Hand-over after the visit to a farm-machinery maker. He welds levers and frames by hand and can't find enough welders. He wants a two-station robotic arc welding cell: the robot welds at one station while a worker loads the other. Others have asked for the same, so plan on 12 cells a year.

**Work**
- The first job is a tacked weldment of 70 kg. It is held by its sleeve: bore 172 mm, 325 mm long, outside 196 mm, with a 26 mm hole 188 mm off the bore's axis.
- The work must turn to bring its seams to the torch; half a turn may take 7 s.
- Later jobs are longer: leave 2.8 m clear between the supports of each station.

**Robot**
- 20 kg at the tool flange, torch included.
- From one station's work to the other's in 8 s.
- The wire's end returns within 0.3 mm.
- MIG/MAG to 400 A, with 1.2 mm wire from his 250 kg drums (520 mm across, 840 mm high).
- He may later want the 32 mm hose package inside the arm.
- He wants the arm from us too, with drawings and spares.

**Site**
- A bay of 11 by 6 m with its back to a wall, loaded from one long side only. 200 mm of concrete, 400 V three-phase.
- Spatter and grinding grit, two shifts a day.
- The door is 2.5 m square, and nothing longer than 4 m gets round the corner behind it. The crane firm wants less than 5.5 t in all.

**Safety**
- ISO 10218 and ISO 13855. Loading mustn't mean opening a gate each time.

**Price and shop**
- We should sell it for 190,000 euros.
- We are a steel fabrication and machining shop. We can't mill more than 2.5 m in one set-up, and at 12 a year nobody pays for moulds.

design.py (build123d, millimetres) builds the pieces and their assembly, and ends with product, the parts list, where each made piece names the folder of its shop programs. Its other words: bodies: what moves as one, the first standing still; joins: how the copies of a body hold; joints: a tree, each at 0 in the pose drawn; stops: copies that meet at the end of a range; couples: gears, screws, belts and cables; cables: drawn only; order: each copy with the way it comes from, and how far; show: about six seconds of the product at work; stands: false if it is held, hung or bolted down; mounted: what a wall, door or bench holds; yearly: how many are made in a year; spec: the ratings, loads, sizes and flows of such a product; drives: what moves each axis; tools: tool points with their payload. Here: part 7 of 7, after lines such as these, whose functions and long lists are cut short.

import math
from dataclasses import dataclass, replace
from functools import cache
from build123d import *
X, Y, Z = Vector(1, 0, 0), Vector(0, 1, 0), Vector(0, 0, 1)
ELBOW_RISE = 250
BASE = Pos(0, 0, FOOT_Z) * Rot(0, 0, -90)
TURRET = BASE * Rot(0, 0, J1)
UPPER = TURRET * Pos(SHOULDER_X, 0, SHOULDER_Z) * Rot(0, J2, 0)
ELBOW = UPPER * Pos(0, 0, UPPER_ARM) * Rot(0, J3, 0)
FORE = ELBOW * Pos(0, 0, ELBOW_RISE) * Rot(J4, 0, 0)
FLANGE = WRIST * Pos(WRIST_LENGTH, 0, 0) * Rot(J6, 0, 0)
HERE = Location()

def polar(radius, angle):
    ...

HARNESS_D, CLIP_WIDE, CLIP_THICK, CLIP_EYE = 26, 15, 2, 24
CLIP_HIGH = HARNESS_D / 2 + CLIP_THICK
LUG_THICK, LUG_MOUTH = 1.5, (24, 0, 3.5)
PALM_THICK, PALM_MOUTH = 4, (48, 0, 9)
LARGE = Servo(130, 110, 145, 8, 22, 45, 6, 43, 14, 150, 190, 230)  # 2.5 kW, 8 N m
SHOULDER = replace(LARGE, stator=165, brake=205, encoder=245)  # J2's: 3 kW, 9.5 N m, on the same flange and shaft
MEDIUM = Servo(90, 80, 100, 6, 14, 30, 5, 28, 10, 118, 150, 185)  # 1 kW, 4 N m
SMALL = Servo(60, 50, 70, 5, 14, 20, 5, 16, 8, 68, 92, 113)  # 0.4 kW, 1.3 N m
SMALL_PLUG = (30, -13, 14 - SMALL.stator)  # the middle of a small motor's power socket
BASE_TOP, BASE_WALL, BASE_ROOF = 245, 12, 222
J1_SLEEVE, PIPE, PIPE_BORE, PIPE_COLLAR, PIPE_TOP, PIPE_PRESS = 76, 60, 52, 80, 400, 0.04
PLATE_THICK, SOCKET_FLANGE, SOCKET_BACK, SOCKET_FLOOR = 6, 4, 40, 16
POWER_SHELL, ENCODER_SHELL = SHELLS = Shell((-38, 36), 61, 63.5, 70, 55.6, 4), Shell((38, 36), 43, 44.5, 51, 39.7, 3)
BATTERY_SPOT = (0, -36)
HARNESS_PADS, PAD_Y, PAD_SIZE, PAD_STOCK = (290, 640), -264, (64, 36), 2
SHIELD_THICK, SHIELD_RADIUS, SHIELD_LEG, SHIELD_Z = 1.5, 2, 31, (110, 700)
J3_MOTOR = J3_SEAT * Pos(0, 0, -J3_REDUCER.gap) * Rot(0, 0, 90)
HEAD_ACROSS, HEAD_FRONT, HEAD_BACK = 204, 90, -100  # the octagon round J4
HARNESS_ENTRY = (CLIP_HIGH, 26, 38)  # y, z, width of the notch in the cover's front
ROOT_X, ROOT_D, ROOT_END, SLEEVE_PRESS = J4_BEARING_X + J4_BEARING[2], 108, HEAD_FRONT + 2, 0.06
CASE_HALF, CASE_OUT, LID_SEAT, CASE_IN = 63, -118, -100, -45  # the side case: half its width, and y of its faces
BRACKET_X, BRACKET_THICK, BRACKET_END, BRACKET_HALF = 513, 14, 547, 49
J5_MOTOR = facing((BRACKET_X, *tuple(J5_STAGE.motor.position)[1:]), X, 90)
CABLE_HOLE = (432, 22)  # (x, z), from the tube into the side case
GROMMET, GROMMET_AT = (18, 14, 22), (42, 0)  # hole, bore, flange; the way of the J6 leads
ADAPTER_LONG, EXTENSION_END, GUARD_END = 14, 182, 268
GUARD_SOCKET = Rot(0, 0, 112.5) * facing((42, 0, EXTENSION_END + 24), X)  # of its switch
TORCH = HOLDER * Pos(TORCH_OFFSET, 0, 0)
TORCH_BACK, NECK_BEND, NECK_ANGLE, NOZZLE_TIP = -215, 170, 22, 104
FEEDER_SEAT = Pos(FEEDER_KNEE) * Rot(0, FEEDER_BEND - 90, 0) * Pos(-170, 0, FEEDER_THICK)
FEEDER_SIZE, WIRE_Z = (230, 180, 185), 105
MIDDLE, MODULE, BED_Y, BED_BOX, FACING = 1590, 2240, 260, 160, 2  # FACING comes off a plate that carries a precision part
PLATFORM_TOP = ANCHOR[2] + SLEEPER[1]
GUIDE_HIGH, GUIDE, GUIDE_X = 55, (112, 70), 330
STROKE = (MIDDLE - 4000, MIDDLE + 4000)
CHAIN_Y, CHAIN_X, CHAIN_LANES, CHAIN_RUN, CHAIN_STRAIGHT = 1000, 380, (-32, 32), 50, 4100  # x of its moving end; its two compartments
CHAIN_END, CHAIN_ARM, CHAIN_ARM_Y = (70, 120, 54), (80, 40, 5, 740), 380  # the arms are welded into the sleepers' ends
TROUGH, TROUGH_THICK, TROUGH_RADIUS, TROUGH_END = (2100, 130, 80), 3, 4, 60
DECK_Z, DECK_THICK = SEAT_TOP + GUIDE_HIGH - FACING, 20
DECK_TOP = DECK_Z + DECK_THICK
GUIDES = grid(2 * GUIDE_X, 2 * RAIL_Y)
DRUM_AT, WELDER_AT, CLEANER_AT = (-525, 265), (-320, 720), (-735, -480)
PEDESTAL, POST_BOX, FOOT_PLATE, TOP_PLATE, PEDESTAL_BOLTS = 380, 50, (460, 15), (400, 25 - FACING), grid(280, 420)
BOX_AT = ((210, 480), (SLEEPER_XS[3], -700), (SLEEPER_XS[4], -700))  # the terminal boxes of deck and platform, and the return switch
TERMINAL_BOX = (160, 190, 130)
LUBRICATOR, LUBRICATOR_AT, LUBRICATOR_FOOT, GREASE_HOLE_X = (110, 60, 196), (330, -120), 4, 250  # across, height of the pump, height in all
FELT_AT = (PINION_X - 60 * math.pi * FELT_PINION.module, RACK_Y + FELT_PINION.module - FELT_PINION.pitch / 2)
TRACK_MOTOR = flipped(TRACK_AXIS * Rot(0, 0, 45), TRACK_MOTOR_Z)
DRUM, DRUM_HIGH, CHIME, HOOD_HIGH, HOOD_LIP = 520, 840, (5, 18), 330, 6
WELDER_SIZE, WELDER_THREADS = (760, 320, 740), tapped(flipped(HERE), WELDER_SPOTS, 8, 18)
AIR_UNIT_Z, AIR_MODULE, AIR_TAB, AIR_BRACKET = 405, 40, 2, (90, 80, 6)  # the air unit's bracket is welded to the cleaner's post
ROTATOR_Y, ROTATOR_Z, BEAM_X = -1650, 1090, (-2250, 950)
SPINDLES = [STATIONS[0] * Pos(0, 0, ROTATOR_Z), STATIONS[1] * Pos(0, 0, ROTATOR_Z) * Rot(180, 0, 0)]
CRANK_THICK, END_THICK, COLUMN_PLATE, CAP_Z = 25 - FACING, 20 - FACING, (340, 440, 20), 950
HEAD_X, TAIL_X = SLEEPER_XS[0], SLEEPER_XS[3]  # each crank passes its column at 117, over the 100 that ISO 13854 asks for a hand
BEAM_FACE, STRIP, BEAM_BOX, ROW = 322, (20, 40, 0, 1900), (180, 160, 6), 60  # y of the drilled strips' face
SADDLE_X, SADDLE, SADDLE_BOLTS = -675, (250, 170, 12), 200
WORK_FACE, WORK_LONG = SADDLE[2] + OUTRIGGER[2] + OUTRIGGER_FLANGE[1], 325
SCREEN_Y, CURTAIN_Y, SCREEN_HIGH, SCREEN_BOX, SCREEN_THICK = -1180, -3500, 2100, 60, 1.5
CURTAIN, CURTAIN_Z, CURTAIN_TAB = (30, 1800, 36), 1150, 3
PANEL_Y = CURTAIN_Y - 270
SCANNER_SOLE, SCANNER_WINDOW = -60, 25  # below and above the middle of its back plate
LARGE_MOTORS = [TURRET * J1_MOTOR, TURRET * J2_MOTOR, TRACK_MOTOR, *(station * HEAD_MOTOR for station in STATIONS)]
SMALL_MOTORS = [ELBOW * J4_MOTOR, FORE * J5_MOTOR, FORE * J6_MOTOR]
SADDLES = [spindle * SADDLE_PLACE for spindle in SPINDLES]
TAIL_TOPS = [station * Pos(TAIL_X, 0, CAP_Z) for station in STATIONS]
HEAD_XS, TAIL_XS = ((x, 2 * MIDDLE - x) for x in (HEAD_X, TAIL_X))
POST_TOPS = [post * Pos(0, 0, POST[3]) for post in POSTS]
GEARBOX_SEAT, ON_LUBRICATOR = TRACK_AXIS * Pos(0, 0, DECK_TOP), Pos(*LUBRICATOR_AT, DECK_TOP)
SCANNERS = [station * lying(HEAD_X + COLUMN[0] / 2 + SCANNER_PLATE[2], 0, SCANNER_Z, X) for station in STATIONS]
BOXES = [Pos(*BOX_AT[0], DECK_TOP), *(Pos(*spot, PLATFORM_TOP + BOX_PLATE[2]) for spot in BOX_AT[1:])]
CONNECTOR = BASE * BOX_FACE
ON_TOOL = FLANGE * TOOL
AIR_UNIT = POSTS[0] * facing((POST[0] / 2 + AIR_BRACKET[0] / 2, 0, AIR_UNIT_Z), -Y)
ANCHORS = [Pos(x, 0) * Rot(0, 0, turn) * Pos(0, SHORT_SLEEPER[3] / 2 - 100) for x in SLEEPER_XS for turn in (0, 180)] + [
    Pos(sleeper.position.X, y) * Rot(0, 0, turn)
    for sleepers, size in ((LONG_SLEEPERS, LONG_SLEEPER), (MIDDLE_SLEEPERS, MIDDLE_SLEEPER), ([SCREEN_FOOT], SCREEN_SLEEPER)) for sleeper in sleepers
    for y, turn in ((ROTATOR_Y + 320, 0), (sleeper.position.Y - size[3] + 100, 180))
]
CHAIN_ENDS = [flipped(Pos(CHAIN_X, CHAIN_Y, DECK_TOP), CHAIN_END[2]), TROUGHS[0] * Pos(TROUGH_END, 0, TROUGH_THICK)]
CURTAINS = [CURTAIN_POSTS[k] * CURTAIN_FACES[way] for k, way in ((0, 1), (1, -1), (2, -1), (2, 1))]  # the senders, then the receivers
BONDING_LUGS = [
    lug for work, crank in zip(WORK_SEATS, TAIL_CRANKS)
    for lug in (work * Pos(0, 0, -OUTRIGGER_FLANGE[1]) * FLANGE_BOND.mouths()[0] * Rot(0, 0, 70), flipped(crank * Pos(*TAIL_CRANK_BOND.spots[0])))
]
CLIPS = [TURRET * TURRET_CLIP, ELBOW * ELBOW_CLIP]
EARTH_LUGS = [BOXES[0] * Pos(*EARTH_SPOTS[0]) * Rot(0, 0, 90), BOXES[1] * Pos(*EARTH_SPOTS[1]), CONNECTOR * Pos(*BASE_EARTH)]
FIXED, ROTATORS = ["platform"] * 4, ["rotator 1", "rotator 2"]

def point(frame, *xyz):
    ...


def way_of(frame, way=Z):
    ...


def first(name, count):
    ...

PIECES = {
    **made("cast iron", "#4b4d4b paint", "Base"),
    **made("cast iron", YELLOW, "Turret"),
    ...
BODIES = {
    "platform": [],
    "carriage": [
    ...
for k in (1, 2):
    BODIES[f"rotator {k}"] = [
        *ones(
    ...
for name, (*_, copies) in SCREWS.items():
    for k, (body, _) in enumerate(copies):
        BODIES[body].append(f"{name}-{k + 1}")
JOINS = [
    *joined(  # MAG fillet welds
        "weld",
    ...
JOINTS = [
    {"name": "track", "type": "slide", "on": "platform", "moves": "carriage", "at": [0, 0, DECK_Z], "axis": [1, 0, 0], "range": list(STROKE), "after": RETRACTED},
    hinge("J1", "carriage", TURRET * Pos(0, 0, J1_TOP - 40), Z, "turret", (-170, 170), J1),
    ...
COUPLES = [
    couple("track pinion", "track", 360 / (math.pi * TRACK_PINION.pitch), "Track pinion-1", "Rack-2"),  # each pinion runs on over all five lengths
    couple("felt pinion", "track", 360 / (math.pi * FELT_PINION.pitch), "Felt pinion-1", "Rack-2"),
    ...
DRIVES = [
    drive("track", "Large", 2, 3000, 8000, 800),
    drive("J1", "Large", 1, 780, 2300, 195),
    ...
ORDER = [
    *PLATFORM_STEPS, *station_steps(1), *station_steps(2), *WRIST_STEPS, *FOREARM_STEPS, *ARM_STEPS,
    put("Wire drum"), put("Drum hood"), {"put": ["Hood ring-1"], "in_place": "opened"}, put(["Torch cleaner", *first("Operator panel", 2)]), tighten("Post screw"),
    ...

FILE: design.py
# ---------------------------------------------------------------- electrics
# The controller's cabinet is left out. Its cables end at the platform's terminal box, and these rails come from it:
#   400 V three-phase, main switch and 32 A breaker: the welder and its cooler, through the energy chain.
#   200 V three-phase from nine servo amplifiers, behind the two stop contactors: one power lead to each motor,
#     braided ETFE singles, 4 x 2.5 mm2 for the large ones (45 A peak), 4 x 1.5 for the medium (20 A), 4 x 0.75 for the small (9 A).
#     Each amplifier limits its current; the fourth core earths the motor and its link.
#     In the arm's power socket J1, J2, J3 and their earths have the 46 A contacts; the wrist motors and the six brakes have 24 of the 13 A ones.
#   90 V DC, fused at 4 A, one brake output an axis, cut with the contactors or with the axis's safe torque off: a pair in each power lead.
#   5 V DC, 3 A, and serial data: one screened lead from each amplifier to its encoder; 6 V from the battery box keeps the counts.
#   24 V DC, fused at 5 A, safety inputs and outputs: both panels' stop buttons and the service door's switch in two channels, which drop the contactors
#     and the weld enable; both light curtains; both fields of each scanner; the collision guard's switch (in the torch hose and the feeder's supply);
#     the return switch's coils and their feedback; the welder's control lead; the cleaner's valves; and the lubricator.
#   42 V DC, 4 A, from the welder: the feeder's motor, encoder and gas valve, in the feeder's supply.
#   Welding circuit, 400 A in 70 mm2: welder, feeder, torch hose, arc, work, bare flange, bonding lead, tail crank, journal (masked at its end), earth brush,
#     return switch, terminal box, energy chain, welder. The switch joins only the welding station's brush to the return, and the welder's output
#     isn't earthed, so no current finds a way through the bearings and the platform.
#   Protective earth, 10 mm2: a screw of its own on the platform, on the deck and on the arm's base.
# Each station is a safety zone of its own. Breaking its curtain puts its rotator into safe torque off, with the brake on, and the controller's safe position
# watch shuts arm and track out of it; if they are in it, everything stops. The other station goes on welding. A step into a scanner's rear field,
# toward the track or the other station, drops the contactors. Only the start button, outside the curtain, gives the zone back, and only while the
# scanner finds the station's whole floor empty.
# The safe position watch also keeps J3 within -204 and 74 degrees, where the elbow's harness loop is clear of the upper arm.
# Shielding gas (15 to 20 L/min) and air (6 bar) come from the hall's mains through the energy chain. The gas goes on past the welder, in the
# feeder's supply, to the feeder's valve and the torch; cooling water goes out and back in the same two packages
# The fence, which meets the outer curtain posts, and its service door stand on the hall's floor and are left out
FRAMES = {"platform": HERE, "carriage": HERE, "turret": TURRET, "upper arm": UPPER, "elbow": ELBOW, "forearm": FORE, "flange": ON_TOOL}


def via(body, *stations, frame=None):
    """Points of a cable's way on one body, each (x, y, z) or (x, y, z, direction)."""
    frame = frame or FRAMES[body]
    return [(body, Vector(point(frame, *s[:3])), Vector(way_of(frame, s[3])) if s[3:] else None) for s in stations]


def steered(stations):
    """Where no direction is given, a cable runs from its last point toward its next."""
    spots = [spot for _, spot, _ in stations]
    chords = [(b - a).normalized() for a, b in zip(spots, spots[1:])]
    return [(body, spot, (way or before + after).normalized()) for (body, spot, way), before, after in zip(stations, chords[:1] + chords, chords + chords[-1:])]


def strand(stations, radius, angle):
    """One lead of a bundle, beside the bundle's middle."""
    across, out = X, []
    for body, spot, way in steered(stations):
        across = (across - way * across.dot(way)).normalized() if abs(across.dot(way)) < 0.99 else way.cross(Z).normalized()
        u, v = polar(radius, angle)
        out.append((body, spot + across * u + way.cross(across) * v, way))
    return out


def cable(d, finish, *runs):
    return {
        "d": d, "finish": finish,
        "through": [[body, [round(c, 1) for c in spot], [round(c, 3) for c in way]] for body, spot, way in steered([s for run in runs for s in run])]
    }


def power_plug(body, place, m, way=1):
    """Into the side of a motor's power socket; a small motor's is entered from behind."""
    if m is SMALL:
        return via(body, (*SMALL_PLUG[:2], SMALL_PLUG[2] - 10, Z), frame=place)
    return via(body, (m.square / 2 + 8, way * 16, 24 - m.stator, Y * -way), frame=place)


def signal_plug(body, place, m, way=1):
    return via(body, (0.45 * m.square, way * 8, -(m.brake + m.encoder) / 2, Y * -way), frame=place)


BLACK, ORANGE, GREEN, SLEEVE, EARTH, AIR = "black rubber", "#d0681c plastic", "#2f6b3a plastic", "#55585c plastic", "#9db52c plastic", "#2a4fa0 plastic"
HARNESS_Y = PAD_Y - HARNESS_D / 2
THROUGH_BASE = via("carriage", (-60, 0, 112), (0, 0, 190, Z), (0, 0, BASE_ROOF + 10, Z), frame=BASE) + via("turret", (0, 0, PIPE_TOP + 4, Z))
IN_CLIPS = [via(body, (0, 0, CLIP_HIGH, way), frame=clip) for body, clip, way in zip(("turret", "elbow"), CLIPS, (-Y, Y))]
SHOULDER_LOOP = via("turret", (8, -112, 442), (-32, -165, 402), (-44, -235, 378), (-30, -305, 380)) + via("upper arm", (0, HARNESS_Y - 4, SHIELD_Z[0] - 10, Z))
ALONG_ARM = via("upper arm", *((0, HARNESS_Y, z, Z) for z in HARNESS_PADS))
ELBOW_LOOP = via(
    "upper arm", (-8, -292, SHIELD_Z[1] + 22), (-14, -365, 778), (50, -405, 790), (105, -335, 805)
) + via("elbow", (120, -210, 56), (132, -110, 76), (150, -20, 48), (104, *HARNESS_ENTRY[:2], -X))
TO_ELBOW = THROUGH_BASE + IN_CLIPS[0] + SHOULDER_LOOP + ALONG_ARM + ELBOW_LOOP + IN_CLIPS[1]
TO_FOREARM = via("elbow", (54, 52, 48), (10, 76, 66), (-91, 82, 66, -X), (-136, 76, 78), (-158, 42, 130), (-142, 8, 200), (HEAD_BACK + 4, 0, ELBOW_RISE - 8, X)) + via(
    "forearm", (ROOT_X + 30, 0, 0, X), (340, 8, CABLE_HOLE[1] - 6, X), (CABLE_HOLE[0] - 4, -16, CABLE_HOLE[1]), (CABLE_HOLE[0], CASE_IN + 2, CABLE_HOLE[1], -Y)
)
J6_LEAD_WAY = via("forearm", (GROMMET_AT[0], 0, -43), (GROMMET_AT[0], 0, BRACKET_THICK / 2, Z), frame=FORE * J5_MOTOR)


def from_socket(k):
    return via("carriage", (*SHELLS[k].spot, -SOCKET_BACK, -Z), frame=CONNECTOR)


def motor_leads(k, d, trunk, power, signal):
    """The k-th pair of the arm's harness: power and brake from the first socket, the encoder from the second."""
    radius, angle = (8.5, 90 * k) if k < 4 else (17, 180 * k)
    return [cable(d, ORANGE, from_socket(0), strand(trunk, radius, angle), power), cable(5, GREEN, from_socket(1), strand(trunk, radius, angle + 45), signal)]


ARM_LEADS = [
    *motor_leads(
        4, 10, THROUGH_BASE, via("turret", (-50, -12, 490)) + power_plug("turret", LARGE_MOTORS[0], LARGE, -1),
        via("turret", (-30, -4, 530)) + signal_plug("turret", LARGE_MOTORS[0], LARGE, -1)
    ),
    *motor_leads(
        5, 10, THROUGH_BASE, via("turret", (16, 8, 490), (62, 62, 580)) + power_plug("turret", LARGE_MOTORS[1], SHOULDER),
        via("turret", (22, 20, 470), (60, 80, 540), (80, 180, 574)) + signal_plug("turret", LARGE_MOTORS[1], SHOULDER)
    ),
    *motor_leads(
        0, 7, TO_ELBOW, via("elbow", (58, 24, 44)) + power_plug("elbow", ELBOW * J3_MOTOR, MEDIUM, -1),
        via("elbow", (62, 44, 30), (48, 88, 36)) + signal_plug("elbow", ELBOW * J3_MOTOR, MEDIUM, -1)
    ),
    *motor_leads(
        1, 6, TO_ELBOW, via("elbow", (56, 44, 44), (10, 66, 58), (-44, 80, 46), (-58, 86, 8), (-72, 74, 2)) + power_plug("elbow", SMALL_MOTORS[0], SMALL),
        via("elbow", (56, 56, 36), (10, 92, 58), (-46, 92, 26), (-60, 72, -10)) + signal_plug("elbow", SMALL_MOTORS[0], SMALL, -1)
    ),
    *motor_leads(
        2, 6, TO_ELBOW + TO_FOREARM, power_plug("forearm", SMALL_MOTORS[1], SMALL),
        via("forearm", (424, -56, 12, -2 * X - Y)) + signal_plug("forearm", SMALL_MOTORS[1], SMALL, -1)
    ),
    *motor_leads(
        3, 6, TO_ELBOW + TO_FOREARM,
        strand(J6_LEAD_WAY, 3, 0) + via("forearm", (540, -88, 16), (554, -98, -2), (576, -94, -13)) + power_plug("forearm", SMALL_MOTORS[2], SMALL),
        strand(J6_LEAD_WAY, 3, 180) + via("forearm", (540, -66, 16), (556, -55, 0)) + signal_plug("forearm", SMALL_MOTORS[2], SMALL)
    ),
    cable(4, BLACK, via("carriage", (*BATTERY_SPOT, PLATE_THICK, -Z), (0, -20, -45), (*ENCODER_SHELL.spot, -SOCKET_BACK, Z), frame=CONNECTOR)),
    cable(40, SLEEVE, SHOULDER_LOOP),
    cable(HARNESS_D, SLEEVE, ALONG_ARM),
    cable(44, "#5f93b8 plastic", ELBOW_LOOP),
]

ON_FEEDER, ON_TORCH, ON_WELDER = ELBOW * FEEDER_SEAT, ON_TOOL * TORCH, Pos(WELDER_AT[0] + WELDER_SIZE[0] / 2 + 40, WELDER_AT[1], DECK_TOP)
WELDING_LEADS = [
    cable(
        32, BLACK, via("elbow", (FEEDER_SIZE[0] / 2 + 70, 0, WIRE_Z, X), frame=ON_FEEDER), via("elbow", (80, 80, 535), (370, 235, 630), (590, 265, 625)),
        via("flange", (62, -90, -500), (26, -36, -345), (0, 0, TORCH_BACK, Z), frame=ON_TORCH),
    ),
    cable(
        5, BLACK, via("flange", (0, 0, 0, Z), frame=ON_TOOL * GUARD_SOCKET), via("flange", (20, 72, EXTENSION_END + 12)),
        via("flange", (0, 26, -70, -Y), frame=ON_TORCH)
    ),
    # The wire's conduit is 2.5 m long, and its slack bows out behind the arm
    cable(
        10, "#b03428 plastic",
        via("carriage", (*DRUM_AT, DECK_TOP + DRUM_HIGH + HOOD_HIGH + 40, Z), (-365, 335, 1680), (70, 485, 1615), (345, 495, 1600), (450, 390, 1675), (430, 260, 1870)),
        via("elbow", (-525, 275, -545), (-490, 0, -155), (-500, -50, 20)), via("elbow", (-FEEDER_SIZE[0] / 2 - 30, -50, WIRE_Z - 30, X), frame=ON_FEEDER),
    ),
    # The feeder's supply is 3.1 m long. The feeder is never further than 2.15 m from the welder's socket, and the slack hangs in a loop beside the welder.
    cable(
        36, BLACK,
        via("carriage", (0, -80, 560, X), (170, -50, 400, -Z), (345, 0, 220, X), (510, -40, 400, Z), (390, -150, 720), (90, -280, 1060), frame=ON_WELDER),
        via("elbow", (-420, 0, -300), (-465, 20, -70), (-440, 30, 50)), via("elbow", (-FEEDER_SIZE[0] / 2, 30, 45, X), frame=ON_FEEDER),
    ),
]


def from_box(k, x, y, z=55):
    """Out of the wall of a box that x, y lies on."""
    return via("platform" if k else "carriage", (x, y, z, X * math.copysign(1, x) if abs(x) == BOX_WALLS[0] else Y * math.copysign(1, y)), frame=BOXES[k])


def into_box(k, x, y, z=55):
    return [(body, spot, -way) for body, spot, way in from_box(k, x, y, z)]


def into_lug(k):
    return via(("carriage", "platform", "carriage")[k], (*LUG_MOUTH, -X), frame=EARTH_LUGS[k])


BOX_WALLS = (TERMINAL_BOX[0] / 2 - 2, TERMINAL_BOX[1] / 2 - 2)
CHAIN_LOOP = (CHAIN_X + TAIL_XS[1] + CHAIN_END[0] + CHAIN_STRAIGHT) / 2
TO_CLEANER = via(
    "carriage", (-170, 380, DECK_TOP + 12), (-258, 200, DECK_TOP + 6, -Y), (-290, -120, DECK_TOP + 6, -Y - X), (-480, -360, DECK_TOP + 14, -Y - X)
)


def chain_run(y):
    """One compartment of the energy chain, and its leads from box to box."""
    (fixed, moving), z = (end_.position.X for end_ in CHAIN_ENDS[::-1]), CHAIN_END[2] / 2
    radius = (DECK_TOP - CHAIN_ENDS[1].position.Z) / 2
    return cable(
        CHAIN_RUN, BLACK, from_box(1, BOX_WALLS[0], y),
        via("platform", (fixed - 240 - y, -500, CHAIN_RUN / 2, Y), (fixed - 240 - y, CHAIN_Y - 210, CHAIN_RUN / 2, Y)),
        via("platform", *((x, y, z, X) for x in (-TROUGH_END, CHAIN_LOOP - fixed)), (CHAIN_LOOP - fixed + radius, y, z + radius, Z), frame=CHAIN_ENDS[1]),
        via("carriage", *((x, -y, z, -X) for x in (CHAIN_LOOP - moving, -CHAIN_END[0] / 2)), frame=CHAIN_ENDS[0]),
        via("carriage", (moving - 215 - y, CHAIN_Y - 180, DECK_TOP + z + 45, -Y)), into_box(0, -y, BOX_WALLS[1], z + 6),
    )


def grease_line(n, over_deck, *goal):
    """From the lubricator's n-th outlet, by points (x, y, height, perhaps a direction) over the deck."""
    outlet = via("carriage", (-LUBRICATOR[0] / 2, 16 * (n - 2), 24, -X), frame=ON_LUBRICATOR)
    return cable(4, "#d8d4c4 plastic", outlet, via("carriage", *((x, y, DECK_TOP + z, *way) for x, y, z, *way in over_deck), *goal))


def into_block(k):
    """Down through the deck, to the fitting in a guide block's inner end."""
    x, y = GUIDES[k]
    way = math.copysign(1, x)
    return *((way * GREASE_HOLE_X, y, z, -Z) for z in (DECK_TOP + 4, DECK_Z + 4)), (x - way * GUIDE[0] / 2, y, DECK_Z - 12, X * way)


def round_pedestal(n, until=None):
    """Along the near edge of the pedestal's foot, and along its next edge as far as until; over the corners a line lifts clear."""
    off, lift, lie = FOOT_PLATE[0] / 2 + 24 - 6 * n, FOOT_PLATE[1] + 7, 4
    near = [(off, -190, lift, -Y), *((x, -off, z, -X) for x, z in ((190, lift), (120, lie), (-120, lie), (-190, lift)))]
    return near + [(-off, y, z, Y) for y, z in ((-190, lift), (-120, lie), (until, lie)) if until]


CELL_LEADS = [
    *(chain_run(y) for y in CHAIN_LANES),  # mains, welding return and motor leads in one; encoder and control leads, gas and air in the other
    grease_line(0, [(256, -190, 24, -Y), (250, -255, 30)], *into_block(3)),
    grease_line(1, [*round_pedestal(1), (-232, -262, 28)], *into_block(2)),
    grease_line(2, [*round_pedestal(2, 80), (-248, 150, 4, Y), (-250, 250, 30, Y)], *into_block(1)),
    grease_line(3, [*round_pedestal(3, 80), (-238, 145, 30, Y)], (*FELT_AT, DECK_TOP, -Z)),
    grease_line(4, [(216, -40, 20, Y), (216, 200, 20, Y), (232, 262, 32)], *into_block(0)),
    cable(
        5, SLEEVE, from_box(0, BOX_WALLS[0], -60, 25), via("carriage", *((408, y, DECK_TOP + 36, -Y) for y in (300, 80))),
        via("carriage", (25, LUBRICATOR[0] / 2, 40, -Y), frame=ON_LUBRICATOR)
    ),
    *(
        cable(d, BLACK, from_box(0, x, -BOX_WALLS[1], 90), via("carriage", (x + 90, 330, 720)), via("carriage", (*shell.spot, SOCKET_FLOOR, -Z), frame=CONNECTOR))
        for d, x, shell in zip((20, 14), (-30, -60), SHELLS)
    ),
    # mains, and the welding current's return
    *(cable(d, BLACK, from_box(0, x, BOX_WALLS[1], 90), via("carriage", (90, y, 330), (0, y, 470, -X), frame=ON_WELDER)) for d, x, y in ((18, -50, -80), (16, 20, 80))),
    # control, gas
    *(
        cable(d, finish, from_box(0, x, BOX_WALLS[1], 90), via("carriage", (70, y, 200), (-40, y, 300, -X), frame=ON_WELDER))
        for d, finish, x, y in ((8, SLEEVE, -25, -40), (10, BLACK, -3, 40))
    ),
    cable(12, ORANGE, from_box(0, 10, -BOX_WALLS[1]), via("carriage", (240, 320, 560)), power_plug("carriage", TRACK_MOTOR, LARGE, -1)),
    cable(7, GREEN, from_box(0, 40, -BOX_WALLS[1]), via("carriage", (262, 320, 620)), signal_plug("carriage", TRACK_MOTOR, LARGE, -1)),
    # air to the cleaner, through its filter and oiler; and the lead of its valves
    cable(
        8, AIR, from_box(0, -BOX_WALLS[0], -60, 20), TO_CLEANER,
        via("carriage", (115, -240, 0, Y), (AIR_MODULE, -8, AIR_MODULE / 2, -X), frame=AIR_UNIT)
    ),
    cable(
        8, AIR, via("carriage", (AIR_MODULE / 2, AIR_MODULE / 2, AIR_MODULE / 2, Y), frame=AIR_UNIT),
        via("carriage", (170, 10, -100), (175, 20, 110), (115, 30, 190, -X), frame=POST_TOPS[0])
    ),
    cable(
        6, SLEEVE, from_box(0, -BOX_WALLS[0], -60, 30), [(body, spot + Z * 10, way) for body, spot, way in TO_CLEANER],
        via("carriage", (200, 50, -620, Z), (190, 50, -100, Z), (115, 55, 60, -X), frame=POST_TOPS[0])
    ),
    cable(6, EARTH, from_box(0, BOX_WALLS[0], 30, 25), into_lug(0)),
    cable(6, EARTH, from_box(1, BOX_WALLS[0], 84, 25), via("platform", (118, 112, 14), frame=BOXES[1]), into_lug(1)),
    # the common welding return, and the coils of its switch
    *(cable(d, finish, from_box(1, BOX_WALLS[0], y, 98), into_box(2, -BOX_WALLS[0], y, 98)) for d, finish, y in ((16, BLACK, -70), (8, SLEEVE, 70))),
    cable(6, EARTH, from_box(0, -BOX_WALLS[0], -30, 100), via("carriage", (80, 440, 540, Z), (150, 330, 790), (140, 255, 890)), into_lug(2)),
]


def floor_run(k, n):
    """The n-th lead from the platform's box along the floor and over the sleepers, as far as the outer side of station k's head column."""
    way, y, over = (-1, 1)[k], BOX_AT[1][1] - 250 - 16 * n, PLATFORM_TOP + 10
    crossing = lambda x: [(x + way * dx, y, z, X * way) for dx, z in ((-350, 8), (-100, over), (100, over))]
    start = [(TAIL_X - 140, y, over, -X)] if way < 0 else [(TAIL_X + 140, y, over, X), *crossing(TAIL_XS[1])[1:]]
    return from_box(1, way * (65 - 13 * n), -BOX_WALLS[1], 30) + via("platform", *start, (TAIL_XS[k] + way * 400, y, 8, X * way), *crossing(HEAD_XS[k]))


def into_curtain(k):
    return via("platform", (0, -CURTAIN[1] / 2, CURTAIN[2] - 10, Y), frame=CURTAINS[k])


for k, way in enumerate((-1, 1)):
    outside = lambda dx, *rest: (HEAD_XS[k] + way * dx, *rest)
    behind_column = lambda y: via("platform", outside(200, ROTATOR_Y + 330 + y, 300), outside(215, ROTATOR_Y - way * 80 + y, CAP_Z + 40))
    forward = lambda dx: via("platform", outside(dx, -1200, 20, -Y), outside(dx, CURTAIN_Y + 300, 8, -Y))
    CELL_LEADS += [
        cable(12, ORANGE, floor_run(k, 2), behind_column(20), power_plug("platform", LARGE_MOTORS[3 + k], LARGE, -1)),
        cable(7, GREEN, floor_run(k, 3), behind_column(0), signal_plug("platform", LARGE_MOTORS[3 + k], LARGE, -1)),
        cable(
            8, SLEEVE, floor_run(k, 0), forward(250), via("platform", outside(120, PANEL_Y + 190, 140), outside(0, PANEL_Y + 120, 320, Z)),
            via("platform", (0, 130, -40), (0, 80, 50, -Y), frame=POST_TOPS[1 + k])
        ),
        cable(6, SLEEVE, floor_run(k, 1), forward(230), via("platform", outside(100, CURTAIN_Y + 110, 130), outside(-40, CURTAIN_Y + 50, 150)), into_curtain(k)),
        cable(
            6, SLEEVE, floor_run(k, 4)[:-2], via("platform", outside(-220, ROTATOR_Y + 260, 8, -Y)), via("platform", (0, SCANNER_SOLE, 40, Y), frame=SCANNERS[k])
        ),
        cable(
            6, SLEEVE, from_box(1, 4 * way, -BOX_WALLS[1], 70),
            via("platform", *((MIDDLE + way * 70, y, PLATFORM_TOP + 4, -Y) for y in (SCREEN_Y + 40, CURTAIN_Y + 120))), into_curtain(2 + k)
        ),
        cable(
            16, BLACK, from_box(2, way * 40, -BOX_WALLS[1]), via("platform", (MIDDLE + way * 130, SCREEN_Y + 120, 260), (MIDDLE + way * 130, ROTATOR_Y + 260, 900)),
            via("platform", (125, -way * 25, 100, Y * way), frame=TAIL_TOPS[k])
        ),
        # The bonding lead takes the welding current past the fixture's painted joints; it is tied to the outrigger and the beam
        cable(
            16, BLACK, via(ROTATORS[k], (*PALM_MOUTH, X), frame=BONDING_LUGS[2 * k]),
            via(ROTATORS[k], (95, -65, WORK_FACE - 105, -Z), (58, -46, 190, -Z), (125, -95, 50), frame=SADDLES[k]),
            via(ROTATORS[k], *((x, BEAM_FACE + 50, -BEAM_BOX[1] / 2 - 9, X) for x in (SADDLE_X + 300, BEAM_X[1] - 220)), (BEAM_X[1] - 70, BEAM_FACE - 20, -80), frame=SPINDLES[k]),
            via(ROTATORS[k], (*PALM_MOUTH, -X), frame=BONDING_LUGS[2 * k + 1]),
        ),
    ]
CABLES = ARM_LEADS + WELDING_LEADS + CELL_LEADS

SHOW = [
    {"move": {"track": 220, "rotator 2": 43}, "seconds": 1.5, "steady": True},
    {"move": {"J2": -24, "J3": -10, "J5": 25, "J6": -40, "rotator 2": 72}, "seconds": 1},
    {"move": {"track": 520, "J1": -35, "J4": 62, "J5": -25, "J6": 90, "rotator 1": -25, "rotator 2": 115}, "seconds": 1.5},
    {"move": {"track": 0, "J1": 0, "J4": 0, "J5": 15, "J6": 0, "rotator 1": 0, "rotator 2": 152}, "seconds": 1.3},
    {"move": {"J2": 0, "J3": 0, "J5": 0, "rotator 2": 180}, "seconds": 1},
]

product = {
    "name": "Two-station robotic arc welding cell",
    "yearly": 12,
    "pieces": PIECES,
    "bodies": BODIES,
    "joins": JOINS,
    "joints": JOINTS,
    "stops": [{"joint": "track", "at": x, "between": ["Striker-1", f"Buffer-{k + 1}"]} for k, x in enumerate(STROKE)],
    "couples": COUPLES,
    "drives": DRIVES,
    "tools": [{"on": "Tool flange-1", "at": point(FLANGE), "payload_kg": 20}],
    "cables": CABLES,
    "order": ORDER,
    "show": SHOW,
    "stands": False,
    "mounted": first("Anchor plate", len(ANCHORS)),
    "spec": {"grams": 4200000, "volts": 400, "loads": [{"on": "Tool flange-1", "newtons": 200, "way": [0, 0, -1], "at": point(FLANGE)}]},
}
